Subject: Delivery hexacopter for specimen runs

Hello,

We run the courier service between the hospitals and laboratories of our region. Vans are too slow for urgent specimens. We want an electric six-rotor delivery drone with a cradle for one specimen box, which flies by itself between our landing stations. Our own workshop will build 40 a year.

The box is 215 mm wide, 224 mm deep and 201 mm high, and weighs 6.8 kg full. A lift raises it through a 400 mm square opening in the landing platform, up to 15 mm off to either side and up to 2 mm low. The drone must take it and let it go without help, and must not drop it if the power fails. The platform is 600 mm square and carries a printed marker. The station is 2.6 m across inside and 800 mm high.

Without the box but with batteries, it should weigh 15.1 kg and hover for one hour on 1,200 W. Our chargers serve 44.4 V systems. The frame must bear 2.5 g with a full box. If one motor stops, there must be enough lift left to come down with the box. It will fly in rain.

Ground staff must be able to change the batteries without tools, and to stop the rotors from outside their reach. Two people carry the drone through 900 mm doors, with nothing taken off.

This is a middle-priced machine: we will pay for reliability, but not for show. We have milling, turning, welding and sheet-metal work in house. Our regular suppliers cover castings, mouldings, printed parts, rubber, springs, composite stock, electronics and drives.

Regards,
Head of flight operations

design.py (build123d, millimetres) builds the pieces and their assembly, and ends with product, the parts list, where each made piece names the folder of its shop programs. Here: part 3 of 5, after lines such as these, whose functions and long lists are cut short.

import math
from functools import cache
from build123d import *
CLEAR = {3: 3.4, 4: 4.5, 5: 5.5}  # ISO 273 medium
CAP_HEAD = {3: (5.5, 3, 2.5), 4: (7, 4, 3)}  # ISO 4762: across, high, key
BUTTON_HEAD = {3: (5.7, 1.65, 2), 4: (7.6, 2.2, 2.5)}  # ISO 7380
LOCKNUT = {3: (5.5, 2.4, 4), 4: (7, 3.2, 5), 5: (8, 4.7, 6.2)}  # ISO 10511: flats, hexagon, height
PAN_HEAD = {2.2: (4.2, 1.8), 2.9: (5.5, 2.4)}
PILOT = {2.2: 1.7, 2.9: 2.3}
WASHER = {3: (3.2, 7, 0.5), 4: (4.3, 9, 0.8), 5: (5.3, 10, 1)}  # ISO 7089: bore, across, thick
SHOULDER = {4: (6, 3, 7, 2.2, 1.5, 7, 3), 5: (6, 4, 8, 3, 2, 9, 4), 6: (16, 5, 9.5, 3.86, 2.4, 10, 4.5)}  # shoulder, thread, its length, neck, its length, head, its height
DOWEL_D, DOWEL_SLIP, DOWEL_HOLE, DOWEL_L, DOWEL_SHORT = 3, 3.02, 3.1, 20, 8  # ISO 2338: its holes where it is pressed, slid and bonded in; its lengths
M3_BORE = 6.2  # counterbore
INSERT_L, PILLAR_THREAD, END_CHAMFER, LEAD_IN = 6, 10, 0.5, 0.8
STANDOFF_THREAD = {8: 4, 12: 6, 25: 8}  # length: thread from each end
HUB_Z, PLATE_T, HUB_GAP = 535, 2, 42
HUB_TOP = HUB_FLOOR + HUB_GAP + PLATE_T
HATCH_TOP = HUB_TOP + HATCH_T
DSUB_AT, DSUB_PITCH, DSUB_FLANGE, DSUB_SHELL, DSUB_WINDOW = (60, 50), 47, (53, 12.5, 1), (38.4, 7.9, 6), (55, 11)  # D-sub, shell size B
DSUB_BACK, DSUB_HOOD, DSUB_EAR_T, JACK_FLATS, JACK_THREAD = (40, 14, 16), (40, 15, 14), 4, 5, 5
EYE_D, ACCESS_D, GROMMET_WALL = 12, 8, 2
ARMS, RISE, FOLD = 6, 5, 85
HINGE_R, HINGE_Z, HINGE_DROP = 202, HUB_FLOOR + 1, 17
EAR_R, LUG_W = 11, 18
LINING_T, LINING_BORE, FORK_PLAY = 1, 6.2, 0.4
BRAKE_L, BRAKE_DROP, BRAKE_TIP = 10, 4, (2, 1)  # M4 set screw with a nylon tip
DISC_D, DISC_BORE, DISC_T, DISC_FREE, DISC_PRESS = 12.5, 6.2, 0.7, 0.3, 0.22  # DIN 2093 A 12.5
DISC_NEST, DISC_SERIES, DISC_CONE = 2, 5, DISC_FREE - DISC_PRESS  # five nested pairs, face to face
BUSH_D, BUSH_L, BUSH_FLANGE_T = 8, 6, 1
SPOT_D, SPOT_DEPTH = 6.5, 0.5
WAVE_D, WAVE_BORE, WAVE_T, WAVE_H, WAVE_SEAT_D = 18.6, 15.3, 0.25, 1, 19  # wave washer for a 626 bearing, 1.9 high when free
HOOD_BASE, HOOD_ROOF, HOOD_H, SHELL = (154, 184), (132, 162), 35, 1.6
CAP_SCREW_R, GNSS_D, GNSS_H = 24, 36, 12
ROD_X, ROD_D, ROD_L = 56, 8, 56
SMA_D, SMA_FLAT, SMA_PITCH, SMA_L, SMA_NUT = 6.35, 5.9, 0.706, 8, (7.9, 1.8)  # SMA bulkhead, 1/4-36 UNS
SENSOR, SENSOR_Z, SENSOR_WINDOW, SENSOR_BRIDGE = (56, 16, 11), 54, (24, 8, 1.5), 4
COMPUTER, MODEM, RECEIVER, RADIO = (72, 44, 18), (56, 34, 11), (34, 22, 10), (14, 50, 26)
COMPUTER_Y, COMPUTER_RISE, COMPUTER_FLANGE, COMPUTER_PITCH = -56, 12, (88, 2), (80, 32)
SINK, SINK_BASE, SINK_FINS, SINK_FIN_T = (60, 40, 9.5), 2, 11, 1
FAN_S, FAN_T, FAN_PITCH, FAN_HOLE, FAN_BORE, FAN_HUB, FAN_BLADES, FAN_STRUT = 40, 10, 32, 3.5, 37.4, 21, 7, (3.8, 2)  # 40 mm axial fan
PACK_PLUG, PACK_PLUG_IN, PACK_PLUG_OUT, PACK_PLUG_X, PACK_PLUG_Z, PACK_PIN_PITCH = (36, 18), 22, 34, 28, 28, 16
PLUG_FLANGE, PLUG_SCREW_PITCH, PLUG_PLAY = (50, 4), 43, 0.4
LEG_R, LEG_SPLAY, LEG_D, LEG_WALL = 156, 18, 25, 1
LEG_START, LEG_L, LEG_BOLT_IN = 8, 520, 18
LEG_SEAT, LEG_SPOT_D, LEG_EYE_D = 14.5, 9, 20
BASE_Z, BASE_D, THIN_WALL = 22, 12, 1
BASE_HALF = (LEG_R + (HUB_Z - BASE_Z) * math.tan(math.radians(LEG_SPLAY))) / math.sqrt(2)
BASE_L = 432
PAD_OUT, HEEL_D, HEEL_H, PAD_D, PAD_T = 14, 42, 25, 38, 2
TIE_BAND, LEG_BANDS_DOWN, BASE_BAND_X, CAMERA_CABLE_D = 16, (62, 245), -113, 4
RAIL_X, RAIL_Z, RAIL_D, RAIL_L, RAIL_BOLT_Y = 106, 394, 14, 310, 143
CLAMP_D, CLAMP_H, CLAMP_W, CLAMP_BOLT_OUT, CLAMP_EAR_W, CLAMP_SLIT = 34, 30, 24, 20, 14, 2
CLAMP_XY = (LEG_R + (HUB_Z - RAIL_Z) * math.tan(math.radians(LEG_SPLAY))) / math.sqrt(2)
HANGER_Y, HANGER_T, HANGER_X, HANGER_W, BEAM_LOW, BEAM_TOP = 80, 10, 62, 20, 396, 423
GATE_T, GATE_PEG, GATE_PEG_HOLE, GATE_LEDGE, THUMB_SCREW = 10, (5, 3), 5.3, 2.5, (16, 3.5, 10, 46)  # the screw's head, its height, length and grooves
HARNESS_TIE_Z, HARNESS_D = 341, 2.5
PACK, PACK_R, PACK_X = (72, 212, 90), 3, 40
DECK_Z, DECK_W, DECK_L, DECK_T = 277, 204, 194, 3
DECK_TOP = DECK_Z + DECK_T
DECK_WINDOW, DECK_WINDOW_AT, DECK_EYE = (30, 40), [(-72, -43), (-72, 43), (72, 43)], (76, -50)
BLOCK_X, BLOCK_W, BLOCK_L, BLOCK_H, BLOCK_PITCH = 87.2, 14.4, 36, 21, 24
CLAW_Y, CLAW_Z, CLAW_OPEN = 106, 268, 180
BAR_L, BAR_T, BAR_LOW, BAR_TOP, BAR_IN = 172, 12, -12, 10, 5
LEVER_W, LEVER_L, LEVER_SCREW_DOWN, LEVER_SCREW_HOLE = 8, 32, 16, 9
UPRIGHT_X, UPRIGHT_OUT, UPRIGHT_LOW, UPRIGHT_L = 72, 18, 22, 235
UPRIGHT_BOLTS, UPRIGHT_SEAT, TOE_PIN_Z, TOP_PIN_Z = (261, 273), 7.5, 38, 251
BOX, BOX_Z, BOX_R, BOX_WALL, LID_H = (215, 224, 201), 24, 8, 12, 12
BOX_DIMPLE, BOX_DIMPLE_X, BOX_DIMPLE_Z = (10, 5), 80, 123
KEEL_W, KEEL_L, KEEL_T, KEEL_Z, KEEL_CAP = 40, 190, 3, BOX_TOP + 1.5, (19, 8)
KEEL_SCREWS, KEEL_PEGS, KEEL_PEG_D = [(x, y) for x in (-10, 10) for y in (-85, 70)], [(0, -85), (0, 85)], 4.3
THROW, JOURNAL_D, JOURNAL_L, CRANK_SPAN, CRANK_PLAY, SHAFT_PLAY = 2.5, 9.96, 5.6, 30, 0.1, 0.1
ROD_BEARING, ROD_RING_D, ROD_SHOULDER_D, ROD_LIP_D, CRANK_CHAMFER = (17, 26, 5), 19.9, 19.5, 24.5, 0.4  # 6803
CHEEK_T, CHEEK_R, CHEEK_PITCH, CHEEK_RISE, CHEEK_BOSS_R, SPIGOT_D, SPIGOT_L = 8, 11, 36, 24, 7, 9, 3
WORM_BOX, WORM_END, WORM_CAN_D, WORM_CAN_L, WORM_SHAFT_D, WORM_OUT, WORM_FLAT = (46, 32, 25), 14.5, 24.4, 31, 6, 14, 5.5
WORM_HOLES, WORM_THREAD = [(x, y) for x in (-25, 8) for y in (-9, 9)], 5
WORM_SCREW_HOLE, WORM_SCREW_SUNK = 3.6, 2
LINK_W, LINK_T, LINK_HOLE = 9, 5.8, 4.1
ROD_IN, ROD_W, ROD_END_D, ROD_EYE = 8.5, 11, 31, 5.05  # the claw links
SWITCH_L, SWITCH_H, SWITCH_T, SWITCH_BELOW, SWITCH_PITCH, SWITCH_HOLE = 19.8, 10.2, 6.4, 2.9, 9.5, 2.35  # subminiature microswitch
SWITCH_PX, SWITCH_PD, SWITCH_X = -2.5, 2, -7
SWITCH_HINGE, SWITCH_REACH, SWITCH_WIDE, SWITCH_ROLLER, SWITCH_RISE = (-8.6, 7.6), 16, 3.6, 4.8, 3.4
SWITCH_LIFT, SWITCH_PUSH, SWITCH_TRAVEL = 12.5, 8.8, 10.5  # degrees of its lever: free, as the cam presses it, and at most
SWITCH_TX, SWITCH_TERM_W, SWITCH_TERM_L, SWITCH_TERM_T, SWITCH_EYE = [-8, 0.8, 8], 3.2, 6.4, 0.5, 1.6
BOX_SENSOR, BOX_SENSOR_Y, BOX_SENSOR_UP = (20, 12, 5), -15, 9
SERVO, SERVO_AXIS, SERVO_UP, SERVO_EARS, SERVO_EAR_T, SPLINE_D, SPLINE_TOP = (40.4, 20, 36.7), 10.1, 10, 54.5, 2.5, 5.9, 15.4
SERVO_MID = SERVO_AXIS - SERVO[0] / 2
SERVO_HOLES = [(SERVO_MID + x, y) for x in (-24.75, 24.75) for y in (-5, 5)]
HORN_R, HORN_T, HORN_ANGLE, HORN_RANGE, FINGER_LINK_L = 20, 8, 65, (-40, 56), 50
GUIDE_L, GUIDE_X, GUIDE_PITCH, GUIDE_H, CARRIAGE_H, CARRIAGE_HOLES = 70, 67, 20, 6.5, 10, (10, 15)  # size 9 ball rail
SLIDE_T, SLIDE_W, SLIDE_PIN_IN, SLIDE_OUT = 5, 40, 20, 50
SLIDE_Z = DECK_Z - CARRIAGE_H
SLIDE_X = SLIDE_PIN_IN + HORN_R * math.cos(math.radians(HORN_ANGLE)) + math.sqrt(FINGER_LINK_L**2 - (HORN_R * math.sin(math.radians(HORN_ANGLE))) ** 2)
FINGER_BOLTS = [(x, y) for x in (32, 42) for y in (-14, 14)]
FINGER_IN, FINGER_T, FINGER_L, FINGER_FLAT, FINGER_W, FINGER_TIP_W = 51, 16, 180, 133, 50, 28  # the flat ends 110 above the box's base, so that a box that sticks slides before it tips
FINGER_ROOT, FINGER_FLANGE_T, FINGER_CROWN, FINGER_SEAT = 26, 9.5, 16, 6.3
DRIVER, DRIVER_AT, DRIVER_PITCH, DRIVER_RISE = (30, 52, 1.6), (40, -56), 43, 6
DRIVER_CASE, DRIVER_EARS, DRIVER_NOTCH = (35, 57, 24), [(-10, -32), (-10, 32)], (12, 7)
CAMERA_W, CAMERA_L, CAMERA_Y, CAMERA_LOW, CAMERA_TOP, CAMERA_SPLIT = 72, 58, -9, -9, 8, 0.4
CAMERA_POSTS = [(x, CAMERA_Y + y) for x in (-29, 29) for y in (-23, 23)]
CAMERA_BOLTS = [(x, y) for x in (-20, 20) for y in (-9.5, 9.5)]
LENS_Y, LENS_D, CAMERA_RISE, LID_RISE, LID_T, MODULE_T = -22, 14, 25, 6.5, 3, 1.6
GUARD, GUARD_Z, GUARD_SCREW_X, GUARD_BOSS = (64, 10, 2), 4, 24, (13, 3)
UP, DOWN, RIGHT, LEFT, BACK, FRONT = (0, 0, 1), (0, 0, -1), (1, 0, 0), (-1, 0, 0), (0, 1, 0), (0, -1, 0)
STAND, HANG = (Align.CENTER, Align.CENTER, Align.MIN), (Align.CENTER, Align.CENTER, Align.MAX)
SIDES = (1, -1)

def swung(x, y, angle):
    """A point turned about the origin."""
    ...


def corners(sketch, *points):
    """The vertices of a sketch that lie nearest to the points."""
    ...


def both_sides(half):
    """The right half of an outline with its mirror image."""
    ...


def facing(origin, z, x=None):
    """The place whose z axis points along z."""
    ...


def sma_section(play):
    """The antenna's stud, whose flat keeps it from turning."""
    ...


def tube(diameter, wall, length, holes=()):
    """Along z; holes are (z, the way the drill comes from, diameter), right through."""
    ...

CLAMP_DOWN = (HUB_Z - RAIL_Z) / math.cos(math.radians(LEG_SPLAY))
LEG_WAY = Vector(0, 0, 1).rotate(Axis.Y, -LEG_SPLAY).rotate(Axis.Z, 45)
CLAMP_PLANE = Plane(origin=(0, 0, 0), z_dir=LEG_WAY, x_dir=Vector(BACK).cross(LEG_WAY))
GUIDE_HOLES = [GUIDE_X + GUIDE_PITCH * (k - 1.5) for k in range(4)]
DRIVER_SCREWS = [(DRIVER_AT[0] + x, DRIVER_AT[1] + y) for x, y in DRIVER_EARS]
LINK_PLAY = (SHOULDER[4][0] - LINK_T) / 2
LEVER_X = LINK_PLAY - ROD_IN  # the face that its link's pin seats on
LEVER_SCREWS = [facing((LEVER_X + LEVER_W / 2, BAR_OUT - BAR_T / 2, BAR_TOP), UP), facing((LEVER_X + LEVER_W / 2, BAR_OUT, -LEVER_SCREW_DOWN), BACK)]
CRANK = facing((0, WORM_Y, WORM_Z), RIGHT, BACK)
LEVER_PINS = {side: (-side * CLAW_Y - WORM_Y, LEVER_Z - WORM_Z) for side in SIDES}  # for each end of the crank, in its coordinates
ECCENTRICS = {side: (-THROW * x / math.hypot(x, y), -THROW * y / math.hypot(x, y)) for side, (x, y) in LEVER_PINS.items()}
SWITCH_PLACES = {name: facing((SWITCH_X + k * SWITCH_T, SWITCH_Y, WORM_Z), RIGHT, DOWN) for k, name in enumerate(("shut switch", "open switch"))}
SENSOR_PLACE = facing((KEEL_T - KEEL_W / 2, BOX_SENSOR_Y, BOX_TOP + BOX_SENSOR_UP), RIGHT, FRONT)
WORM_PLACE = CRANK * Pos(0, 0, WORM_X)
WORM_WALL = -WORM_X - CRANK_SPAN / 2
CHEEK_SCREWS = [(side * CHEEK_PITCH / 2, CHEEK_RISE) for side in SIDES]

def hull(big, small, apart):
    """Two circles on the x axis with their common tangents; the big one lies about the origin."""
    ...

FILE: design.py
@cache
def make_finger_link():
    with BuildPart() as link:
        with BuildSketch():
            SlotCenterPoint((FINGER_LINK_L / 2, 0), (FINGER_LINK_L, 0), LINK_W)
            with Locations((0, 0), (FINGER_LINK_L, 0)):
                Circle(LINK_HOLE / 2, mode=Mode.SUBTRACT)
        extrude(amount=LINK_T)
    return link.part


@cache
def make_finger_slide():
    """From the carriage's face downward."""
    with BuildPart() as slide:
        with BuildSketch() as plan:
            half = [(-SLIDE_PIN_IN - 5, 5), (-8, 12), (12, 12), (FINGER_ROOT, SLIDE_W / 2), (SLIDE_OUT, SLIDE_W / 2)]
            Polygon(*[(x, -y) for x, y in half], *half[::-1], align=None)
            fillet(plan.vertices(), 3.5)
            with GridLocations(*CARRIAGE_HOLES, 2, 2):
                Circle(CLEAR[3] / 2, mode=Mode.SUBTRACT)
            with Locations(*FINGER_BOLTS):
                Circle(CLEAR[3] / 2, mode=Mode.SUBTRACT)
            with Locations((-SLIDE_PIN_IN, 0)):
                Circle(1.5, mode=Mode.SUBTRACT)
        extrude(amount=-SLIDE_T)
    return slide.part


@cache
def make_finger():
    """In the slide's coordinates."""
    outer, clear = FINGER_IN + FINGER_T, FINGER_IN - 4
    with BuildPart() as finger:
        with BuildSketch(Plane.XZ) as side:
            Polygon((FINGER_ROOT, 0), (FINGER_IN, 0), (FINGER_IN, -FINGER_FLAT), (outer - 6, -FINGER_L), (outer - 2, -FINGER_L), (outer, -FINGER_FLAT),
                    (outer, 5), (outer - 11, FINGER_CROWN), (clear, FINGER_CROWN), (clear, FINGER_FLANGE_T), (FINGER_ROOT, FINGER_FLANGE_T), align=None)
            fillet(corners(side, (FINGER_IN, -FINGER_FLAT), (outer, 5), (outer - 11, FINGER_CROWN)), 6)
            fillet(side.vertices().group_by(Axis.Y)[0], 1.5)
        extrude(amount=FINGER_W / 2, both=True)
        with BuildSketch(Plane.YZ):
            Polygon(*both_sides([(FINGER_TIP_W / 2, -FINGER_L), (FINGER_W / 2, -FINGER_FLAT / 2), (FINGER_W / 2, FINGER_CROWN)]), align=None)
        extrude(amount=outer, mode=Mode.INTERSECT)
        with Locations((0, 0, 2.5)):  # clears the ball rail
            Box(2 * clear, 11, FINGER_CROWN, align=STAND, mode=Mode.SUBTRACT)
        with BuildSketch(Plane.YZ.offset(outer)):  # pocket in the back
            with Locations((0, -FINGER_FLAT / 2)):
                RectangleRounded(FINGER_TIP_W + 4, FINGER_FLAT - 4, 5)
        extrude(amount=4 - FINGER_T, mode=Mode.SUBTRACT)
        with Locations(*[(x, y, FINGER_FLANGE_T) for x, y in FINGER_BOLTS]):
            CounterBoreHole(CLEAR[3] / 2, M3_BORE / 2, FINGER_FLANGE_T - FINGER_SEAT, FINGER_FLANGE_T)
    return finger.part


@cache
def make_claw_board():
    with BuildPart() as board:
        with BuildSketch():
            Rectangle(*DRIVER[:2])
            with GridLocations(1, DRIVER_PITCH, 1, 2):
                Circle(1.6, mode=Mode.SUBTRACT)
        extrude(amount=DRIVER[2])
    return board.part


@cache
def make_claw_board_case():
    """A tub for the board, with the deck as its lid."""
    width, length, height = DRIVER_CASE
    with BuildPart() as case:
        with BuildSketch():
            RectangleRounded(width, length, 2.5)
        extrude(amount=height)
        with Locations(*[(x, y, height) for x, y in DRIVER_EARS]):
            Cylinder(4, KEEL_CAP[1], align=HANG)
            Hole(PILOT[2.9] / 2, KEEL_CAP[1])
        with BuildSketch(Plane.XY.offset(SHELL)):
            RectangleRounded(width - 2 * SHELL, length - 2 * SHELL, 1)
        extrude(amount=height, mode=Mode.SUBTRACT)
        with Locations(*[(0, end * DRIVER_PITCH / 2, DRIVER_RISE) for end in SIDES]):
            Cylinder(3.2, DRIVER_RISE, align=HANG)
            Hole(PILOT[2.9] / 2, DRIVER_RISE)
        with BuildSketch(Plane.YZ):  # the leads come in under the deck
            with Locations((0, height)):
                RectangleRounded(DRIVER_NOTCH[0], 2 * DRIVER_NOTCH[1], 3)
        extrude(amount=width, both=True, mode=Mode.SUBTRACT)
        Hole(1.5)  # drain
    return case.part


# ---------------------------------------------------------------- landing camera
def camera_half(side, height, bolt_hole, post_hole):
    """One jaw of the camera's clamp, about the base tube."""
    with BuildPart() as half:
        with BuildSketch():
            with Locations((0, CAMERA_Y)):
                RectangleRounded(CAMERA_W, CAMERA_L, 4)
            with Locations(*CAMERA_BOLTS):
                Circle(bolt_hole / 2, mode=Mode.SUBTRACT)
            with Locations(*CAMERA_POSTS):
                Circle(post_hole / 2, mode=Mode.SUBTRACT)
            with Locations((0, LENS_Y)):
                Circle(LENS_D / 2 + 0.5, mode=Mode.SUBTRACT)
        extrude(amount=side * height)
        Box(2 * CAMERA_W, 2 * CAMERA_L, 2 * CAMERA_SPLIT, mode=Mode.SUBTRACT)
        with Locations(facing((0, 0, 0), RIGHT)):
            Hole(BASE_D / 2)  # both jaws lie on the tube while the split is still open
    return half.part


GUARD_PLACE = facing((0, CAMERA_Y - CAMERA_L / 2, GUARD_Z), FRONT, RIGHT)


@cache
def make_camera_saddle():
    with BuildPart() as saddle:
        add(camera_half(1, CAMERA_TOP, PILOT[2.9], CLEAR[3]))
        with Locations(*[GUARD_PLACE * Pos(side * GUARD_SCREW_X, 0) for side in SIDES]):
            Hole(PILOT[2.9] / 2, 9)
    return saddle.part


@cache
def make_camera_guard():
    """The bumper on the saddle's front."""
    with BuildPart() as guard:
        with BuildSketch():
            RectangleRounded(*GUARD[:2], 3)
            with GridLocations(2 * GUARD_SCREW_X, 1, 2, 1):
                Circle(CLEAR[3] / 2, mode=Mode.SUBTRACT)
        extrude(amount=GUARD[2])
        Cylinder(GUARD_BOSS[0] / 2, GUARD[2] + GUARD_BOSS[1], align=STAND)
        fillet(guard.edges().group_by(Axis.Z)[-1], 1.5)
        with Locations((0, 0, GUARD[2] + GUARD_BOSS[1])):
            Hole(1.5, 1.5)
    return guard.part


@cache
def make_camera_jaw():
    return camera_half(-1, -CAMERA_LOW, CLEAR[3], SPOT_D)


@cache
def make_camera_lid():
    with BuildPart() as lid:
        with BuildSketch():
            with Locations((0, CAMERA_Y)):
                RectangleRounded(CAMERA_W, CAMERA_L, 4)
            with Locations(*CAMERA_POSTS):
                Circle(CLEAR[3] / 2, mode=Mode.SUBTRACT)
        extrude(amount=LID_T)
    return lid.part


@cache
def make_camera_spacer():
    return tube(9, (9 - CLEAR[3]) / 2, LID_RISE)


# ---------------------------------------------------------------- bought units
@cache
def make_case(length, width, height):
    """A cased electronic unit, standing on z = 0."""
    with BuildPart() as case:
        Box(length, width, height, align=STAND)
        chamfer(case.edges().filter_by(Axis.Z), 1)
    return case.part


@cache
def make_battery():
    with BuildPart() as pack:
        Box(*PACK, align=STAND)
        fillet(pack.edges().filter_by(Axis.Y), PACK_R)
    return pack.part


@cache
def make_battery_plug():
    """The panel socket, from its flange, with the pack's plug in it."""
    with BuildPart() as plug:
        with BuildSketch(Plane.XY.offset(-PACK_PLUG_IN)):
            RectangleRounded(*PACK_PLUG, 3)
        extrude(amount=PACK_PLUG_IN + PACK_PLUG_OUT)
        chamfer(plug.edges().group_by(Axis.Z)[-1], 1)
        with BuildSketch():
            RectangleRounded(PLUG_FLANGE[0], PACK_PLUG[1], 3)
            with GridLocations(PLUG_SCREW_PITCH, 1, 2, 1):
                Circle(1.5, mode=Mode.SUBTRACT)
        extrude(amount=-PLUG_FLANGE[1])
    return plug.part


@cache
def make_patch(length, width, thick):
    """A self-adhesive membrane, mesh or flat antenna."""
    with BuildPart() as patch:
        with BuildSketch():
            RectangleRounded(length, width, 3)
        extrude(amount=thick)
    return patch.part


@cache
def make_range_sensor():
    with BuildPart() as sensor:
        add(make_case(*SENSOR))
        with BuildSketch(Plane.XZ.offset(SENSOR[1] / 2)):  # sender and receiver
            with Locations(*[(side * (SENSOR_WINDOW[0] + SENSOR_BRIDGE) / 2, SENSOR[2] / 2) for side in SIDES]):
                RectangleRounded(*SENSOR_WINDOW[:2], 2)
        extrude(amount=-SENSOR_WINDOW[2], mode=Mode.SUBTRACT)
    return sensor.part


@cache
def make_companion_computer():
    with BuildPart() as computer:
        add(make_case(*COMPUTER))
        with BuildSketch():
            RectangleRounded(COMPUTER_FLANGE[0], COMPUTER[1], 3)
            with GridLocations(*COMPUTER_PITCH, 2, 2):
                Circle(CLEAR[3] / 2, mode=Mode.SUBTRACT)
        extrude(amount=COMPUTER_FLANGE[1])
    return computer.part


@cache
def make_heat_sink():
    """Hangs from z = 0, with its fins along x."""
    with BuildPart() as sink:
        Box(*SINK[:2], SINK_BASE, align=HANG)
        with GridLocations(1, (SINK[1] - SINK_FIN_T) / (SINK_FINS - 1), 1, SINK_FINS):
            Box(SINK[0], SINK_FIN_T, SINK[2], align=HANG)
    return sink.part


@cache
def make_fan_frame():
    """Its outlet lies on z = 0, and its leads leave along the strut at -y."""
    with BuildPart() as frame:
        with BuildSketch():
            RectangleRounded(FAN_S, FAN_S, 3.4)
            Circle(FAN_BORE / 2, mode=Mode.SUBTRACT)
            with GridLocations(FAN_PITCH, FAN_PITCH, 2, 2):
                Circle(FAN_HOLE / 2, mode=Mode.SUBTRACT)
        extrude(amount=FAN_T)
        with BuildSketch():
            Circle(FAN_HUB / 2)
            with PolarLocations(0, 3, -90):
                Rectangle(FAN_BORE / 2 + 0.5, FAN_STRUT[0], align=(Align.MIN, Align.CENTER))
        extrude(amount=FAN_STRUT[1])
    return frame.part


@cache
def make_fan_rotor():
    low, high = FAN_STRUT[1] + 0.4, FAN_T - 0.5
    with BuildPart() as rotor:
        with Locations((0, 0, (low + high) / 2)):
            with PolarLocations(FAN_HUB / 2 - 2, FAN_BLADES):
                Box((FAN_BORE - FAN_HUB) / 2 + 0.9, 9, 0.8, rotation=(40, 0, 0), align=(Align.MIN, Align.CENTER, Align.CENTER))  # flat blades
            Cylinder(FAN_HUB / 2, high - low)
    return rotor.part


def dsub_shell(grow):
    with BuildSketch() as shell:
        Trapezoid(DSUB_SHELL[0] + 2 * grow, DSUB_SHELL[1] + 2 * grow, 80)
        fillet(shell.vertices(), 2.5 + grow)
    return shell.sketch


def dsub_flange():
    with BuildSketch() as flange:
        RectangleRounded(*DSUB_FLANGE[:2], 1.5)
        with GridLocations(DSUB_PITCH, 1, 2, 1):
            Circle(1.6, mode=Mode.SUBTRACT)
    return flange.sketch


@cache
def make_hatch_socket():
    """From under its flange; the leads enter the sides of its back shell."""
    with BuildPart() as socket:
        extrude(dsub_flange(), amount=DSUB_FLANGE[2])
        extrude(dsub_shell(0), amount=DSUB_FLANGE[2] + DSUB_SHELL[2])
        Box(*DSUB_BACK, align=HANG)
    return socket.part


@cache
def make_hatch_plug():
    """From under its ears, which lie on the jack posts."""
    with BuildPart() as plug:
        extrude(dsub_shell(0.7), amount=0.2 - DSUB_SHELL[2])
        extrude(dsub_shell(0.1), amount=-DSUB_SHELL[2], mode=Mode.SUBTRACT)
        extrude(dsub_flange(), amount=DSUB_EAR_T)
        add(make_case(*DSUB_HOOD))
    return plug.part


@cache
def make_gnss_antenna():
    with BuildPart() as puck:
        Cylinder(GNSS_D / 2, GNSS_H, align=STAND)
        fillet(puck.edges().group_by(Axis.Z)[-1], 3)
    return puck.part


@cache
def make_rod_antenna():
    with BuildPart() as rod:
        Cylinder(ROD_D / 2, ROD_L, align=STAND)
        fillet(rod.edges().group_by(Axis.Z)[-1], 3)
        Cylinder(ROD_D / 2 + 1, 5, align=STAND)
        extrude(sma_section(0), amount=-SMA_L)
    return rod.part


@cache
def make_arming_switch():
    with BuildPart() as switch:
        Cylinder(7, 1.5, align=STAND)
        chamfer(switch.edges().group_by(Axis.Z)[-1], 0.8)
        Cylinder(4.5, 2, align=STAND)
        Cylinder(6, 14, align=HANG)
    return switch.part


@cache
def make_camera_module():
    with BuildPart() as camera:
        Box(30, 24, MODULE_T, align=STAND)
        Box(12, 12, MODULE_T + 3, align=STAND)
        Cylinder(LENS_D / 2, CAMERA_TOP - CAMERA_LOW + 4, align=HANG)
        chamfer(camera.edges().group_by(Axis.Z)[0], 1.5)
    return camera.part


@cache
def make_vision_board():
    with BuildPart() as board:
        with BuildSketch():
            with Locations((0, CAMERA_Y)):
                RectangleRounded(CAMERA_W - 6, CAMERA_L - 4, 3)
            with Locations(*CAMERA_POSTS):
                Circle(1.6, mode=Mode.SUBTRACT)
        extrude(amount=MODULE_T)
        with Locations((0, CAMERA_Y, 0)):
            Box(24, 24, 12, align=HANG)  # processor with its heat sink
            with Locations((-18, -14), (18, -14), (-20, 4)):
                Box(8, 12, 9, align=HANG)  # sockets
    return board.part


@cache
def make_box_tub():
    with BuildPart() as tub:
        Box(BOX[0], BOX[1], BOX[2] - LID_H, align=STAND)
        fillet(tub.edges().filter_by(Axis.Y).group_by(Axis.Z)[0], BOX_R)
        chamfer(tub.edges().filter_by(Axis.X).group_by(Axis.Z)[0], 4)
        with Locations((0, 0, BOX_WALL)):
            Box(BOX[0] - 2 * BOX_WALL, BOX[1] - 2 * BOX_WALL, BOX[2], align=STAND, mode=Mode.SUBTRACT)
        with Locations(*[facing((x * BOX_DIMPLE_X, y * BOX[1] / 2, BOX_DIMPLE_Z), (0, y, 0)) for x in SIDES for y in SIDES]):
            Hole(BOX_DIMPLE[0] / 2, BOX_DIMPLE[1])
    return tub.part


@cache
def make_box_lid():
    with BuildPart() as lid:
        Box(BOX[0], BOX[1], LID_H, align=STAND)
        fillet(lid.edges().group_by(Axis.Z)[-1], 2)
        chamfer(lid.edges().group_by(Axis.Z)[0], 0.8)
        Box(BOX[0] - 2 * BOX_WALL - 0.2, BOX[1] - 2 * BOX_WALL - 0.2, 8, align=HANG)
    return lid.part


@cache
def make_cable_band(diameter):
    """Wound round a tube and the camera's cable, which lies on its +x side."""
    with BuildPart() as band:
        with BuildSketch():
            for grow, mode in ((0.8, Mode.ADD), (0, Mode.SUBTRACT)):
                add(hull(diameter / 2 + grow, CAMERA_CABLE_D / 2 + 0.5 + grow, (diameter + CAMERA_CABLE_D) / 2 + 0.5), mode=mode)
        extrude(amount=TIE_BAND / 2, both=True)
    return band.part


SERVO_CAP = 11

@cache
def make_servo_case():
    with BuildPart() as case:
        with Locations((SERVO_MID, 0, SERVO_UP)):
            Box(SERVO[0], SERVO[1], SERVO[2] - SERVO_CAP, align=HANG)
        with BuildSketch():
            with Locations((SERVO_MID, 0)):
                RectangleRounded(SERVO_EARS, SERVO[1], 1.6)
            with Locations(*SERVO_HOLES):
                Circle(2.2, mode=Mode.SUBTRACT)
        extrude(amount=SERVO_EAR_T)
        with Locations((0, 0, SERVO_UP)):
            Cylinder(6.5, 1.6, align=STAND)
            with Locations((0, 0, 1.6)):
                Hole(SPLINE_D / 2 + 0.05, 8)
    return case.part


@cache
def make_servo_cap():
    with BuildPart() as cap:
        with Locations((SERVO_MID, 0, SERVO_UP - SERVO[2])):
            Box(SERVO[0], SERVO[1], SERVO_CAP, align=STAND)
        chamfer(cap.edges().group_by(Axis.Z)[0], 1)
    return cap.part


HORN_FACE = DECK_TOP + SERVO_EAR_T - SLIDE_Z + SLIDE_T


@cache
def make_servo_output():
    """The splined shaft with the double aluminium arm that is screwed to it."""
    with BuildPart() as output:
        with Locations((0, 0, SPLINE_TOP)):
            Cylinder(SPLINE_D / 2, 11, align=HANG)
        with BuildSketch(Plane.XY.offset(HORN_FACE)):
            Circle(7)
            SlotCenterToCenter(2 * HORN_R, LINK_W)
            with GridLocations(2 * HORN_R, 1, 2, 1):
                Circle(1.5, mode=Mode.SUBTRACT)
        extrude(amount=-HORN_T)
    return output.part


@cache
def make_worm_gearbox():
    with BuildPart() as gearbox:
        with Locations((WORM_END - WORM_BOX[0] / 2, 0)):
            Box(*WORM_BOX, align=HANG)
        fillet(gearbox.edges().filter_by(Axis.Z), 3)
        Cylinder(5, 0.8, align=STAND)
        Hole(WORM_SHAFT_D / 2 + 0.05)
        with Locations(*WORM_HOLES):
            Hole(1.5, WORM_THREAD)
    return gearbox.part


@cache
def make_worm_motor():
    with BuildPart() as motor:
        with Locations(facing((WORM_END - WORM_BOX[0], 0, -WORM_BOX[2] / 2), LEFT)):
            Cylinder(WORM_CAN_D / 2, WORM_CAN_L, align=STAND)
            Cylinder(WORM_CAN_D / 5, WORM_CAN_L + 2.4, align=STAND)
    return motor.part


@cache
def make_worm_shaft():
    with BuildPart() as shaft:
        with Locations((0, 0, WORM_OUT)):
            Cylinder(WORM_SHAFT_D / 2, WORM_OUT + WORM_BOX[2], align=HANG)
            with Locations((WORM_FLAT, 0)):
                Box(WORM_SHAFT_D, WORM_SHAFT_D, 11, align=HANG, mode=Mode.SUBTRACT)
    return shaft.part


def guide_section(play):
    w, n, h = 4.5 + play, 3.7 + play, GUIDE_H
    with BuildSketch(Plane.YZ) as section:
        Polygon(*both_sides([(w, -play), (w, 0.45 * h), (n, 0.58 * h), (n, 0.68 * h), (w, 0.8 * h), (w, h + play)]), align=None)
    return section.sketch


GUIDE_SINK = 3.5


@cache
def make_ball_rail():
    with BuildPart() as rail:
        extrude(guide_section(0), amount=GUIDE_L / 2, both=True)
        with Locations(*[(x - GUIDE_X, 0, GUIDE_H) for x in GUIDE_HOLES]):
            CounterBoreHole(1.75, 3, GUIDE_SINK)
    return rail.part


@cache
def make_carriage():
    with BuildPart() as carriage:
        with Locations((0, 0, CARRIAGE_H)):
            Box(18.9, 20, CARRIAGE_H - 2, align=HANG)
        with Locations((0, 0, 2)):
            Box(28.9, 19.4, 7.6, align=STAND)
        extrude(guide_section(0.1), amount=GUIDE_L, both=True, mode=Mode.SUBTRACT)
        with Locations((0, 0, CARRIAGE_H)):
            with GridLocations(*CARRIAGE_HOLES, 2, 2):
                Hole(1.5, 3.5)
    return carriage.part


@cache
def make_switch_case():
    top = SWITCH_H - SWITCH_BELOW
    with BuildPart() as case:
        with Locations((0, top - SWITCH_H / 2, SWITCH_T / 2)):
            Box(SWITCH_L, SWITCH_H, SWITCH_T)
        chamfer(case.edges().filter_by(Axis.Z), 0.4)
        with Locations((-SWITCH_PITCH / 2, 0, SWITCH_T / 2), (SWITCH_PITCH / 2, 0, SWITCH_T / 2)):
            Cylinder(SWITCH_HOLE / 2, SWITCH_T, mode=Mode.SUBTRACT)
        with Locations((SWITCH_PX, top - 1.4, SWITCH_T / 2)):
            Box(SWITCH_PD + 0.9, 2.8, SWITCH_PD + 0.1, mode=Mode.SUBTRACT)  # the plunger's guide
        with Locations((*SWITCH_HINGE, SWITCH_T / 2)):
            Cylinder(0.65, SWITCH_WIDE + 0.2, mode=Mode.SUBTRACT)  # groove for the lever's hinge
        with BuildSketch(Plane.XY.offset(SWITCH_T - 1.2)):
            with Locations((0, top - SWITCH_H / 2)):
                Rectangle(SWITCH_L, SWITCH_H)
                Rectangle(SWITCH_L - 0.4, SWITCH_H - 0.4, mode=Mode.SUBTRACT)
        extrude(amount=0.15, mode=Mode.SUBTRACT)  # joint of case and cover
    return case.part


@cache
def make_switch_lever():
    """With its roller and the plunger under it."""
    under, foot = SWITCH_HINGE[1] + (SWITCH_PX - SWITCH_HINGE[0]) * math.tan(math.radians(SWITCH_LIFT)) - 0.1, SWITCH_H - SWITCH_BELOW - 1
    with BuildPart() as lever:
        with Locations(Location((*SWITCH_HINGE, SWITCH_T / 2), (0, 0, SWITCH_LIFT))):
            Cylinder(0.6, SWITCH_WIDE)
            with Locations((SWITCH_REACH / 2, 0)):
                Box(SWITCH_REACH, 0.3, SWITCH_WIDE)
            with Locations(*[(SWITCH_REACH, SWITCH_RISE / 2 + 0.3, side * (SWITCH_WIDE / 2 - 0.15)) for side in SIDES]):
                Box(2, SWITCH_RISE + 0.9, 0.3)
            with Locations((SWITCH_REACH, SWITCH_RISE)):
                Cylinder(SWITCH_ROLLER / 2, SWITCH_WIDE - 0.6)
                Cylinder(0.6, SWITCH_WIDE + 0.4)
        with Locations(Location((SWITCH_PX, (under + foot) / 2, SWITCH_T / 2), (90, 0, 0))):
            Cylinder(SWITCH_PD / 2, under - foot)
    return lever.part


@cache
def make_switch_terminals():
    with BuildPart() as tabs:
        with Locations(*[(x, -SWITCH_BELOW - SWITCH_TERM_L / 2, SWITCH_T / 2) for x in SWITCH_TX]):
            Box(SWITCH_TERM_T, SWITCH_TERM_L, SWITCH_TERM_W)
        with Locations(*[Location((x, -SWITCH_BELOW - SWITCH_TERM_L + 2.2, SWITCH_T / 2), (0, 90, 0)) for x in SWITCH_TX]):
            Cylinder(SWITCH_EYE / 2, 2, mode=Mode.SUBTRACT)
    return tabs.part


@cache
def make_box_sensor():
    with BuildPart() as sensor:
        Box(*BOX_SENSOR, align=STAND)
        with GridLocations(SWITCH_PITCH, 1, 2, 1):
            Hole(SWITCH_HOLE / 2)
        with Locations(*[facing((side * 2.5, BOX_SENSOR[1] / 2, BOX_SENSOR[2] / 2), BACK) for side in SIDES]):
            Hole(1.5, 0.8)  # sender and receiver
    return sensor.part


# ---------------------------------------------------------------- standard parts
def socket_screw(d, length, head, height, key, dome):
    with BuildPart() as screw:
        if dome:
            Cone(head / 2, key * 0.7, height, align=STAND)
            Cylinder(head / 2, 0.3, align=STAND)
        else:
            Cylinder(head / 2, height, align=STAND)
        Cylinder(d / 2, length, align=HANG)
        with BuildSketch(Plane.XY.offset(height)):
            RegularPolygon(key / 2, 6, major_radius=False)
        extrude(amount=-0.55 * height, mode=Mode.SUBTRACT)
    return screw.part


@cache
def make_cap_screw(d, length):
    return socket_screw(d, length, *CAP_HEAD[d], dome=False)


@cache
def make_button_screw(d, length):
    return socket_screw(d, length, *BUTTON_HEAD[d], dome=True)


@cache
def make_thumb_screw():
    head, height, length, grooves = THUMB_SCREW
    with BuildPart() as screw:
        Cylinder(head / 2, height, align=STAND)
        chamfer(screw.edges().filter_by(GeomType.CIRCLE), 0.4)
        with PolarLocations(head / 2, grooves):
            Box(0.6, 0.6, height, rotation=(0, 0, 45), align=STAND, mode=Mode.SUBTRACT)
        Cylinder(2, length, align=HANG)
    return screw.part


@cache
def make_jack_post():
    with BuildPart() as post:
        with BuildSketch():
            RegularPolygon(JACK_FLATS / 2, 6, major_radius=False)
        extrude(amount=DSUB_SHELL[2])
        Cylinder(1.5, DSUB_SHELL[2], align=HANG)
        with Locations((0, 0, DSUB_SHELL[2])):
            Hole(1.5, JACK_THREAD)
    return post.part


@cache
def make_lock_brake():
    """A set screw, standing on its nylon tip."""
    with BuildPart() as screw:
        Cylinder(BRAKE_TIP[0] / 2, BRAKE_TIP[1], align=STAND)
        with Locations((0, 0, BRAKE_L)):
            Cylinder(2, BRAKE_L - BRAKE_TIP[1], align=HANG)
        with BuildSketch(Plane.XY.offset(BRAKE_L)):
            RegularPolygon(1, 6, major_radius=False)
        extrude(amount=-2.5, mode=Mode.SUBTRACT)
    return screw.part


@cache
def make_tapping_screw(d, length):
    with BuildPart() as screw:
        Cylinder(PAN_HEAD[d][0] / 2, PAN_HEAD[d][1], align=STAND)
        chamfer(screw.edges().group_by(Axis.Z)[-1], 0.7)
        Cylinder(d / 2, length, align=HANG)
    return screw.part


@cache
def make_shoulder_screw(d):
    length, thread, reach, neck, neck_l, head, height = SHOULDER[d]
    with BuildPart() as screw:
        with Locations((0, 0, length)):
            Cylinder(head / 2, height, align=STAND)
        with BuildSketch(Plane.XY.offset(length + height)):
            RegularPolygon(d / 4, 6, major_radius=False)
        extrude(amount=-height / 2, mode=Mode.SUBTRACT)
        Cylinder(d / 2, length, align=STAND)
        Cylinder(neck / 2, neck_l, align=HANG)
        with Locations((0, 0, -neck_l)):
            Cylinder(thread / 2, reach - neck_l, align=HANG)
    return screw.part


@cache
def make_hexagon(d, flats, height):
    with BuildPart() as nut:
        with BuildSketch():
            RegularPolygon(flats / 2, 6, major_radius=False)
            Circle(d / 2, mode=Mode.SUBTRACT)
        extrude(amount=height)
    return nut.part


@cache
def make_standoff(length):
    flats = LOCKNUT[3][0]
    with BuildPart() as standoff:
        Cylinder(0.59 * flats, length, align=STAND)
        chamfer(standoff.edges().filter_by(GeomType.CIRCLE), 0.08 * flats)
        with BuildSketch():
            RegularPolygon(flats / 2, 6, major_radius=False, rotation=30)
        extrude(amount=length, mode=Mode.INTERSECT)
        with Locations((0, 0, 0), (0, 0, length - STANDOFF_THREAD[length])):
            Cylinder(1.5, STANDOFF_THREAD[length], align=STAND, mode=Mode.SUBTRACT)
    return standoff.part


@cache
def make_locknut(d):
    flats, hexagon, height = LOCKNUT[d]
    with BuildPart() as nut:
        add(make_hexagon(d, flats, hexagon))
        Cylinder(flats / 2 - 0.25, height, align=STAND)
        Hole(d / 2)
    return nut.part


@cache
def make_insert(d):
    with BuildPart() as insert:
        Cylinder((d + 1) / 2, INSERT_L, align=HANG)
        Hole(d / 2)
    return insert.part


@cache
def make_dowel(d, length):
    with BuildPart() as dowel:
        Cylinder(d / 2, length, align=STAND)
        chamfer(dowel.edges().filter_by(GeomType.CIRCLE), 0.3)
    return dowel.part


@cache
def make_ring(bore, across, thick):
    return tube(across, (across - bore) / 2, thick)


@cache
def make_bush(bore, length, flange):
    with BuildPart() as bush:
        Cylinder(bore / 2 + 1, length - BUSH_FLANGE_T, align=HANG)
        Cylinder(flange / 2, BUSH_FLANGE_T, align=STAND)
        Hole(bore / 2 + 0.02)
    return bush.part


@cache
def make_hinge_bush():
    with BuildPart() as bush:
        Cylinder(BUSH_D / 2, BUSH_L, align=STAND)
        chamfer(bush.edges().filter_by(GeomType.CIRCLE), 0.6, 0.22, reference=bush.faces().filter_by(GeomType.CYLINDER)[0])
        Hole(3)
        chamfer(bush.edges().filter_by(GeomType.CIRCLE).group_by(SortBy.RADIUS)[0], 0.2)
        with Locations((0, -BUSH_D / 2, 0)):
            Box(0.16, BUSH_D, BUSH_L, align=STAND, mode=Mode.SUBTRACT)  # the joint of its rolled strip
    return bush.part


@cache
def make_friction_lining():
    with BuildPart() as lining:
        Cylinder(EAR_R, LINING_T, align=STAND)
        chamfer(lining.edges().group_by(Axis.Z)[-1], END_CHAMFER)
        Hole(LINING_BORE / 2)
    return lining.part


@cache
def make_wave_washer():
    """Drawn at its working height, where it presses with 25 N."""
    wave = (WAVE_H - WAVE_T) / 2
    rims = [Edge.make_spline([(*swung(d / 2, 0, a), wave + wave * math.cos(math.radians(3 * a))) for a in range(0, 360, 10)], periodic=True) for d in (WAVE_BORE, WAVE_D)]
    with BuildPart() as washer:
        extrude(Face.make_surface_from_curves(*rims), amount=WAVE_T, dir=UP)
    return washer.part


@cache
def make_disc_spring():
    """Drawn as fitted, pressed by three quarters of its free cone."""
    with BuildPart() as disc:
        with BuildSketch(Plane.XZ):
            Polygon((DISC_D / 2, 0), (DISC_D / 2, DISC_T), (DISC_BORE / 2, DISC_T + DISC_CONE), (DISC_BORE / 2, DISC_CONE), align=None)
        revolve(axis=Axis.Z)
    return disc.part


@cache
def make_grommet(hole, panel, blind=False):
    """Pushed in from above until its tapered lip springs out under the panel."""
    with BuildPart() as grommet:
        Cylinder(hole / 2 + GROMMET_WALL, 2, align=STAND)
        fillet(grommet.edges().group_by(Axis.Z)[-1], 0.8)
        Cylinder(hole / 2, panel, align=HANG)
        with BuildSketch(Plane.XY.offset(-panel)):
            Circle(hole / 2 + 0.7)
        extrude(amount=-2.5, taper=27)
        with BuildSketch():
            Circle(hole / 2 - GROMMET_WALL)
        extrude(amount=-2 * panel - 3, both=not blind, mode=Mode.SUBTRACT)
    return grommet.part


@cache
def make_harness_tie():
    """Drawn tight round a hanger's leg and the two leads on its +y face."""
    with BuildPart() as tie:
        with BuildSketch():
            with Locations((0, HARNESS_D / 2)):
                RectangleRounded(HANGER_W + 2, HANGER_T + HARNESS_D + 2, 1)
                Rectangle(HANGER_W, HANGER_T + HARNESS_D, mode=Mode.SUBTRACT)
            with Locations((0, -HANGER_T / 2)):
                Rectangle(5, 3.6, align=(Align.CENTER, Align.MAX))  # head
        extrude(amount=1.25, both=True)
    return tie.part


# ---------------------------------------------------------------- where each copy stands, and in what order it goes in
PLACES, BODIES, JOINS, JOINTS, STOPS, DRIVES, CABLES = {}, {"frame": []}, [], [], [], [], []


def fit(piece, place, body="frame"):
    """Gives a copy of the piece its place and its body, and returns its name."""
    PLACES.setdefault(piece, []).append(place)
    name = f"{piece}-{len(PLACES[piece])}"
    BODIES.setdefault(body, []).append(name)
    return name


def spot(frame, *point):
    return [round(v, 4) for v in (frame * Pos(*point)).position]


def heading(frame, way=UP):
    return [round(v, 6) for v in (frame * Pos(*way)).position - frame.position]


def put(names, way=None, travel=30):
    step = {"put": [names] if isinstance(names, str) else list(names)}
    return step if way is None else {**step, "from": list(way), "travel": travel}


def fasten(piece, places, body="frame", travel=20):
    """One step for fasteners that come in side by side along their own axes."""
    return put([fit(piece, place, body) for place in places], heading(places[0]), travel)


def bolt(screw, nut, frame, points, grip, body="frame"):
    """Screws whose heads bear on the frame's z = 0, with locknuts behind the grip."""
    return [fasten(screw, [frame * Pos(*p) for p in points], body, grip + 10),
            fasten(nut, [frame * Pos(*p, -grip) * FLIP for p in points], body, 8)]


def join(how, piece, *others):
    JOINS.extend([piece, other, how] for other in others)


def group(name, steps, way=None, travel=60):
    return [{"group": name, "steps": steps}, put("@" + name, way, travel)]


def hinge(name, on, frame, way=UP, **more):
    JOINTS.append({"name": name, "type": "hinge", "on": on, "moves": name, "at": spot(frame, 0, 0, 0), "axis": heading(frame, way), **more})


def cable(d, colour, *runs):
    """runs: (body, frame, points) in turn; a point may be followed by its direction."""
    through = [[body, spot(frame, *p[:3]), *([heading(frame, p[3])] if len(p) > 3 else [])] for body, frame, points in runs for p in points]
    CABLES.append({"d": d, "finish": f"{colour} rubber", "through": through})


FLIP, WORLD = Rot(180, 0, 0), Location()
LEGS = [Rot(0, 0, 45 + 90 * k) * Pos(LEG_R, 0, HUB_Z) * Rot(0, -LEG_SPLAY, 0) for k in range(4)]
HINGES = [Rot(0, 0, 60 * k) * Pos(HINGE_R, 0, HINGE_Z) for k in range(ARMS)]
ARM_FRAMES = [at * Rot(0, -RISE, 0) * Pos(0, 0, HINGE_DROP) for at in HINGES]
COLOURS = ["Arm"] * 4 + ["Front arm"] * 2
CAMERA = Pos(0, -BASE_HALF, BASE_Z)
LID, HOOD = Pos(0, 0, HUB_TOP), Pos(0, 0, HATCH_TOP)
LEG_CABLE = LEGS[2] * Rot(0, 0, 45)  # the camera's cable runs down the left front leg


def base_steps():
    """The steps, and those that pinch the leg clamps once the rails are in."""
    turns = [Rot(0, 0, 90 * k) for k in range(4)]
    feet = [fit("Foot", turn * Pos(BASE_HALF, BASE_HALF)) for turn in turns]
    tubes = [fit("Base tube", turn * facing((BASE_L / 2, BASE_HALF, BASE_Z), LEFT)) for turn in turns]
    pads = [fit("Foot pad", turn * Pos(BASE_HALF + PAD_OUT, BASE_HALF + PAD_OUT)) for turn in turns]
    for k in range(4):
        join("glue", feet[k], tubes[k], tubes[k - 1], pads[k])
    steps = [put(feet[0]), put(tubes[0], LEFT, 60), put(feet[1], LEFT, 60), put([tubes[1], tubes[3]], FRONT, 60),
             *group("front of the base", [put(feet[2]), put(tubes[2], RIGHT, 60), put(feet[3], RIGHT, 60)], FRONT), put(pads, DOWN, 10)]
    pinches = []
    for leg, (x, y) in zip(LEGS, ((1, 1), (-1, 1), (-1, -1), (1, -1))):
        clamp = Rot(0, 0, 90 - 90 * y) * Pos(x * y * CLAMP_XY, CLAMP_XY, RAIL_Z)
        lean = CLAMP_PLANE if x == y else Plane(origin=(0, 0, 0), z_dir=(-LEG_WAY.X, LEG_WAY.Y, LEG_WAY.Z), x_dir=(CLAMP_PLANE.x_dir.X, -CLAMP_PLANE.x_dir.Y, -CLAMP_PLANE.x_dir.Z))
        pole, collar = fit("Leg", leg * Pos(0, 0, -LEG_START - LEG_L)), fit("Right leg clamp" if x == y else "Left leg clamp", clamp)
        dowel = fasten("Dowel 3x8", [leg * facing((CLAMP_D / 2 - DOWEL_SHORT, 0, -CLAMP_DOWN), RIGHT)])
        join("clamp", collar, pole)
        join("glue", collar, *dowel["put"])
        steps += [put(pole, heading(leg), 50), put(collar, heading(leg), 170), dowel, put(fit("Leg socket", leg), heading(leg), 40)]
        for z in (LEG_START + LEG_BOLT_IN, LEG_START + LEG_L - LEG_BOLT_IN):
            seat = leg * facing((0, x * y * LEG_SEAT, -z), (0, x * y, 0))
            steps += [fasten("Crush sleeve", [seat * Pos(0, 0, -2 * LEG_SEAT)], travel=40), *bolt("Button screw M4x35", "Locknut M4", seat, [(0, 0)], 2 * LEG_SEAT)]
        pinches += bolt("Button screw M4x20", "Locknut M4", clamp * lean.location * facing((x * y * CLAMP_EAR_W / 2, -CLAMP_BOLT_OUT, 0), (x * y, 0, 0)), [(0, 0)], CLAMP_EAR_W)
    return steps, pinches


def camera_steps():
    top = CAMERA * Pos(0, 0, CAMERA_TOP)
    saddle, jaw = fit("Camera saddle", CAMERA), fit("Camera jaw", CAMERA)
    camera = fit("Landing camera", top * Pos(0, LENS_Y))
    join("clamp", "Base tube-3", saddle, jaw)
    join("glue", camera, saddle)  # foam tape
    lid_z = CAMERA_RISE + MODULE_T + LID_RISE
    posts = lambda z: [top * Pos(x, y, z) for x, y in CAMERA_POSTS]
    bands = [*[fit("Leg band", LEG_CABLE * Pos(0, 0, -z)) for z in LEG_BANDS_DOWN], fit("Base band", CAMERA * facing((BASE_BAND_X, 0, 0), RIGHT, UP))]
    join("tie", "Leg-3", *bands[:-1])
    join("tie", "Base tube-3", bands[-1])
    return [{"put": bands, "in_place": "wound"}, put(saddle, UP), put(jaw, DOWN),
            fasten("Tapping screw 2.9x16", [CAMERA * Pos(x, y, CAMERA_LOW) * FLIP for x, y in CAMERA_BOLTS]),
            put(fit("Camera guard", CAMERA * GUARD_PLACE), FRONT), fasten("Tapping screw 2.9x9.5", [CAMERA * GUARD_PLACE * Pos(side * GUARD_SCREW_X, 0, GUARD[2]) for side in SIDES]),
            put(camera, UP), fasten("Standoff M3x25", posts(0)), fasten("Button screw M3x12", [at * FLIP for at in posts(CAMERA_SPLIT - CAMERA_TOP)], travel=25),
            put(fit("Vision board", top * Pos(0, 0, CAMERA_RISE)), UP), fasten("Camera spacer", posts(CAMERA_RISE + MODULE_T)),
            put(fit("Camera lid", top * Pos(0, 0, lid_z)), UP), fasten("Button screw M3x16", posts(lid_z + LID_T))]


SERVO_PLACE = facing((0, 0, DECK_TOP + SERVO_EAR_T), DOWN, BACK)
LINK_Z = SLIDE_Z - SLIDE_T
CASE_PLACE = Pos(*DRIVER_AT, DECK_Z - DRIVER_CASE[2])
HALVES = {"right": Rot(0, 0, 0), "left": Rot(0, 0, 180)}
CLAWS = {"rear": Rot(0, 0, 0), "front": Rot(0, 0, 180)}
LOOPS, FOLLOWERS = [], []


def link_steps(side, name):
    """A claw's link with its bearing, pressed onto its eccentric."""
    rod = f"{name} claw link"
    at = CRANK * facing((*ECCENTRICS[side], side * (ROD_IN + LINK_T)), (0, 0, -side), Vector(LEVER_PINS[side]) - ECCENTRICS[side])
    seat = at * Pos(0, 0, LINK_T - ROD_BEARING[2])
    link, outer, inner = fit(rod.capitalize(), at, rod), fit("Link bearing outer ring", seat, rod), fit("Link bearing inner ring", seat, "claws")
    join("press", link, outer)
    join("press", "Claw crank-1", inner)
    hinge(rod, "claws", at)
    return group(rod, [put(link), put([outer, inner], heading(at), 10)], (side, 0, 0), 40)


def keel_steps():
    inner_face, outer_face = WORM_PLACE * Pos(0, 0, WORM_WALL), CRANK * Pos(0, 0, CRANK_SPAN / 2)
    keel, cheek, crank = fit("Keel", Pos(0, 0, KEEL_Z)), fit("Crank cheek", outer_face), fit("Claw crank", CRANK, "claws")
    bushes = [fit("Crank bush", at) for at in (inner_face, outer_face * FLIP)]
    melt = fasten("Insert M3", [outer_face * Pos(*at, -SPIGOT_L) for at in CHEEK_SCREWS], travel=12)
    join("press", keel, bushes[0], *melt["put"])  # the inserts are melted in; the bushes are sold oversize for an H7 hole, and drawn as fitted
    join("press", cheek, bushes[1])
    steps = [put(keel), melt, put(bushes[0], RIGHT),
             put([fit("Worm gearbox", WORM_PLACE), fit("Worm motor", WORM_PLACE), fit("Worm shaft", WORM_PLACE, "claws")], LEFT),
             fasten("Button screw M3x10", [inner_face * Pos(*at, -WORM_SCREW_SUNK) for at in WORM_HOLES], travel=14),
             *group("claw crank", [put(crank), *link_steps(-1, "rear")], RIGHT)]
    hinge("claws", "frame", CRANK, DOWN)
    # A full box asks 0.8 N m as it slides off the toes (friction 0.6); the board's current limit sets the peak
    DRIVES.append({"joint": "claws", "by": ["Worm gearbox-1", "Worm shaft-1"], "rated": 1.5, "peak": 2, "speed": 29})
    for name, place in SWITCH_PLACES.items():
        rest, pivot = SWITCH_PUSH if name == "shut switch" else 0, Pos(*SWITCH_HINGE)
        lever = fit("Switch lever", place * pivot * Rot(0, 0, -rest) * pivot.inverse(), name)
        steps.append(put([fit("Switch case", place), fit("Switch terminals", place), lever], FRONT, 12))
        hinge(name, "frame", place * pivot, DOWN, range=[-rest, SWITCH_TRAVEL - rest])
        FOLLOWERS.append({"joint": name, "between": [lever, crank], "toward": -1})
    return [*steps, fasten("Tapping screw 2.2x19", [SWITCH_PLACES["open switch"] * Pos(side * SWITCH_PITCH / 2, 0, SWITCH_T) for side in SIDES]),
            put(fit("Box sensor", SENSOR_PLACE), RIGHT, 12),
            fasten("Tapping screw 2.2x9.5", [SENSOR_PLACE * Pos(side * SWITCH_PITCH / 2, 0, BOX_SENSOR[2]) for side in SIDES], travel=14),
            *link_steps(1, "front"), *group("crank cheek", [put(cheek), put(bushes[1], LEFT, 12)], RIGHT),
            fasten("Button screw M3x16", [outer_face * Pos(*at, CHEEK_T) for at in CHEEK_SCREWS])]

def gripper_steps():
    top, under = Pos(0, 0, DECK_TOP), facing((0, 0, DECK_Z), DOWN, RIGHT)
    horn = Rot(0, 0, HORN_ANGLE) * facing((0, 0, DECK_TOP + SERVO_EAR_T), DOWN, RIGHT)
    deck, grommet = fit("Deck", Pos(0, 0, DECK_Z)), fit("Deck grommet", top * Pos(*DECK_EYE))
    join("snap", grommet, deck)
    steps = [put(deck), put(grommet, UP, 10), put([fit("Servo case", SERVO_PLACE), fit("Servo cap", SERVO_PLACE)], UP),
             *bolt("Button screw M4x12", "Locknut M4", Pos(0, 0, DECK_TOP + SERVO_EAR_T), [(y, x) for x, y in SERVO_HOLES], SERVO_EAR_T + DECK_T),
             put(fit("Servo output", horn, "fingers"), DOWN)]
    hinge("fingers", "frame", Pos(0, 0, LINK_Z), range=list(HORN_RANGE))
    DRIVES.append({"joint": "fingers", "by": ["Servo case-1", "Servo output-1"], "rated": 1.1, "peak": 3.2, "speed": 300})
    for side, turn in HALVES.items():
        finger, rod = f"{side} finger", f"{side} finger link"
        slide, rail = turn * Pos(SLIDE_X, 0, SLIDE_Z), turn * under * Pos(GUIDE_X, 0)
        pin, end = Vector(*swung(HORN_R, 0, HORN_ANGLE), LINK_Z), Vector(SLIDE_X - SLIDE_PIN_IN, 0, LINK_Z)
        carriage = fit("Carriage", turn * under * Pos(SLIDE_X, 0), finger)
        steps += [put(fit("Ball rail", rail), DOWN),
                  *bolt("Cap screw M3x12", "Locknut M3", rail * Pos(0, 0, GUIDE_H - GUIDE_SINK), [(x - GUIDE_X, 0) for x in GUIDE_HOLES], GUIDE_H - GUIDE_SINK + DECK_T),
                  put(carriage, heading(turn, RIGHT), 50),
                  *group(finger, [put(fit("Finger slide", slide, finger)), put(fit("Finger", slide, finger), UP, FINGER_L + 14),
                                  *bolt("Cap screw M3x16", "Locknut M3", slide * Pos(0, 0, FINGER_SEAT), FINGER_BOLTS, FINGER_SEAT + SLIDE_T, finger)], DOWN),
                  fasten("Button screw M3x8", [slide * Pos(x * CARRIAGE_HOLES[0] / 2, y * CARRIAGE_HOLES[1] / 2, -SLIDE_T) * FLIP for x in SIDES for y in SIDES], finger),
                  put(fit("Finger link", turn * facing(pin - (0, 0, LINK_PLAY), DOWN, end - pin), rod), DOWN),
                  put([fit("Shoulder screw 4x6", turn * facing(pin, DOWN), "fingers"), fit("Shoulder screw 4x6", turn * facing(end, DOWN), finger)], DOWN, 15)]
        JOINTS.append({"name": finger, "type": "slide", "on": "frame", "moves": finger, "at": spot(slide, 0, 0, 0), "axis": heading(turn, RIGHT), "range": [-18.4, 12.4]})
        hinge(rod, "fingers", turn * Pos(pin))
        LOOPS.append({"between": [rod, finger], "at": spot(turn, *end), "axis": list(UP)})
    steps += [*group("claw drive", keel_steps(), DOWN), fasten("Tapping screw 2.9x9.5", [top * Pos(*p) for p in KEEL_SCREWS])]
    for side, turn in CLAWS.items():
        claw, rod, pivot = f"{side} claw", f"{side} claw link", turn * Pos(0, CLAW_Y, CLAW_Z)
        ends = [pivot * Rot(0, 0, angle) * Pos(BLOCK_X, 0) for angle in (0, 180)]
        for at in ends:
            block, bush = fit("Corner block", at), fit("Claw bush", at * facing((0, 0, 0), LEFT))
            inserts = [at * Pos(BLOCK_W / 2, end * BLOCK_PITCH / 2, DECK_Z - CLAW_Z) for end in SIDES]
            melt = fasten("Insert M3", inserts, travel=8)
            join("press", block, bush, *melt["put"])  # the inserts are melted in; the bush is sold oversize and its flange is shut in by the bar
            steps += [*group(block.lower(), [put(block), melt, put(bush, heading(at, LEFT), 12)], DOWN),
                      fasten("Button screw M3x8", [place * Pos(0, 0, DECK_T) for place in inserts])]
        steps += [put(fit("Claw bar", pivot, claw), heading(turn, BACK)), *[fasten("Button screw M3x6", [pivot * at], claw) for at in LEVER_SCREWS]]
        steps += [fasten("Shoulder screw 6x16", [at * facing((BAR_L / 2 - BLOCK_X, 0, 0), RIGHT)], claw, 30) for at in ends]
        end = pivot * facing((LEVER_X, 0, -LEVER_L), LEFT)
        steps.append(fasten("Shoulder screw 5x6", [end], claw, 16))
        hinge(claw, "frame", pivot, RIGHT, range=[0, 10])
        LOOPS.append({"between": [rod, claw], "at": spot(end, 0, 0, 0), "axis": list(RIGHT)})
    board = CASE_PLACE * Pos(0, 0, DRIVER_RISE)
    return steps + [*group("claw board", [put(fit("Claw board case", CASE_PLACE)), put(fit("Claw board", board), UP),
                                          fasten("Tapping screw 2.9x6.5", [board * Pos(0, end * DRIVER_PITCH / 2, DRIVER[2]) for end in SIDES])], DOWN),
                    fasten("Tapping screw 2.9x9.5", [top * Pos(*p) for p in DRIVER_SCREWS])]


def upright_steps():
    steps = []
    for side, turn in CLAWS.items():
        for x in SIDES:
            claw, at = f"{side} claw", turn * Pos(x * UPRIGHT_X, CLAW_Y + UPRIGHT_OUT)
            pole, upper = fit("Upright", at * Pos(0, 0, UPRIGHT_LOW), claw), fit("Upper fitting", at, claw)
            toe = fit("Toe fitting" if x > 0 else "Left toe fitting", at, claw)
            pins = [fasten("Dowel 3x20", [at * facing((0, 0, z), way) * Pos(0, 0, -DOWEL_L / 2)], claw, 30) for z, way in ((TOE_PIN_Z, BACK), (TOP_PIN_Z, RIGHT))]
            for fitting, pin in zip((toe, upper), pins):
                join("glue", fitting, pole, *pin["put"])
            seats = [at * facing((0, UPRIGHT_SEAT, z), BACK) for z in UPRIGHT_BOLTS]
            steps += [*group(pole.lower(), [put(pole), put(toe, DOWN, 90), put(upper, UP, 80), *pins], heading(at, BACK)),
                      fasten("Washer M4", seats, claw), fasten("Cap screw M4x30", [seat * Pos(0, 0, WASHER[4][2]) for seat in seats], claw, 35)]
    return steps
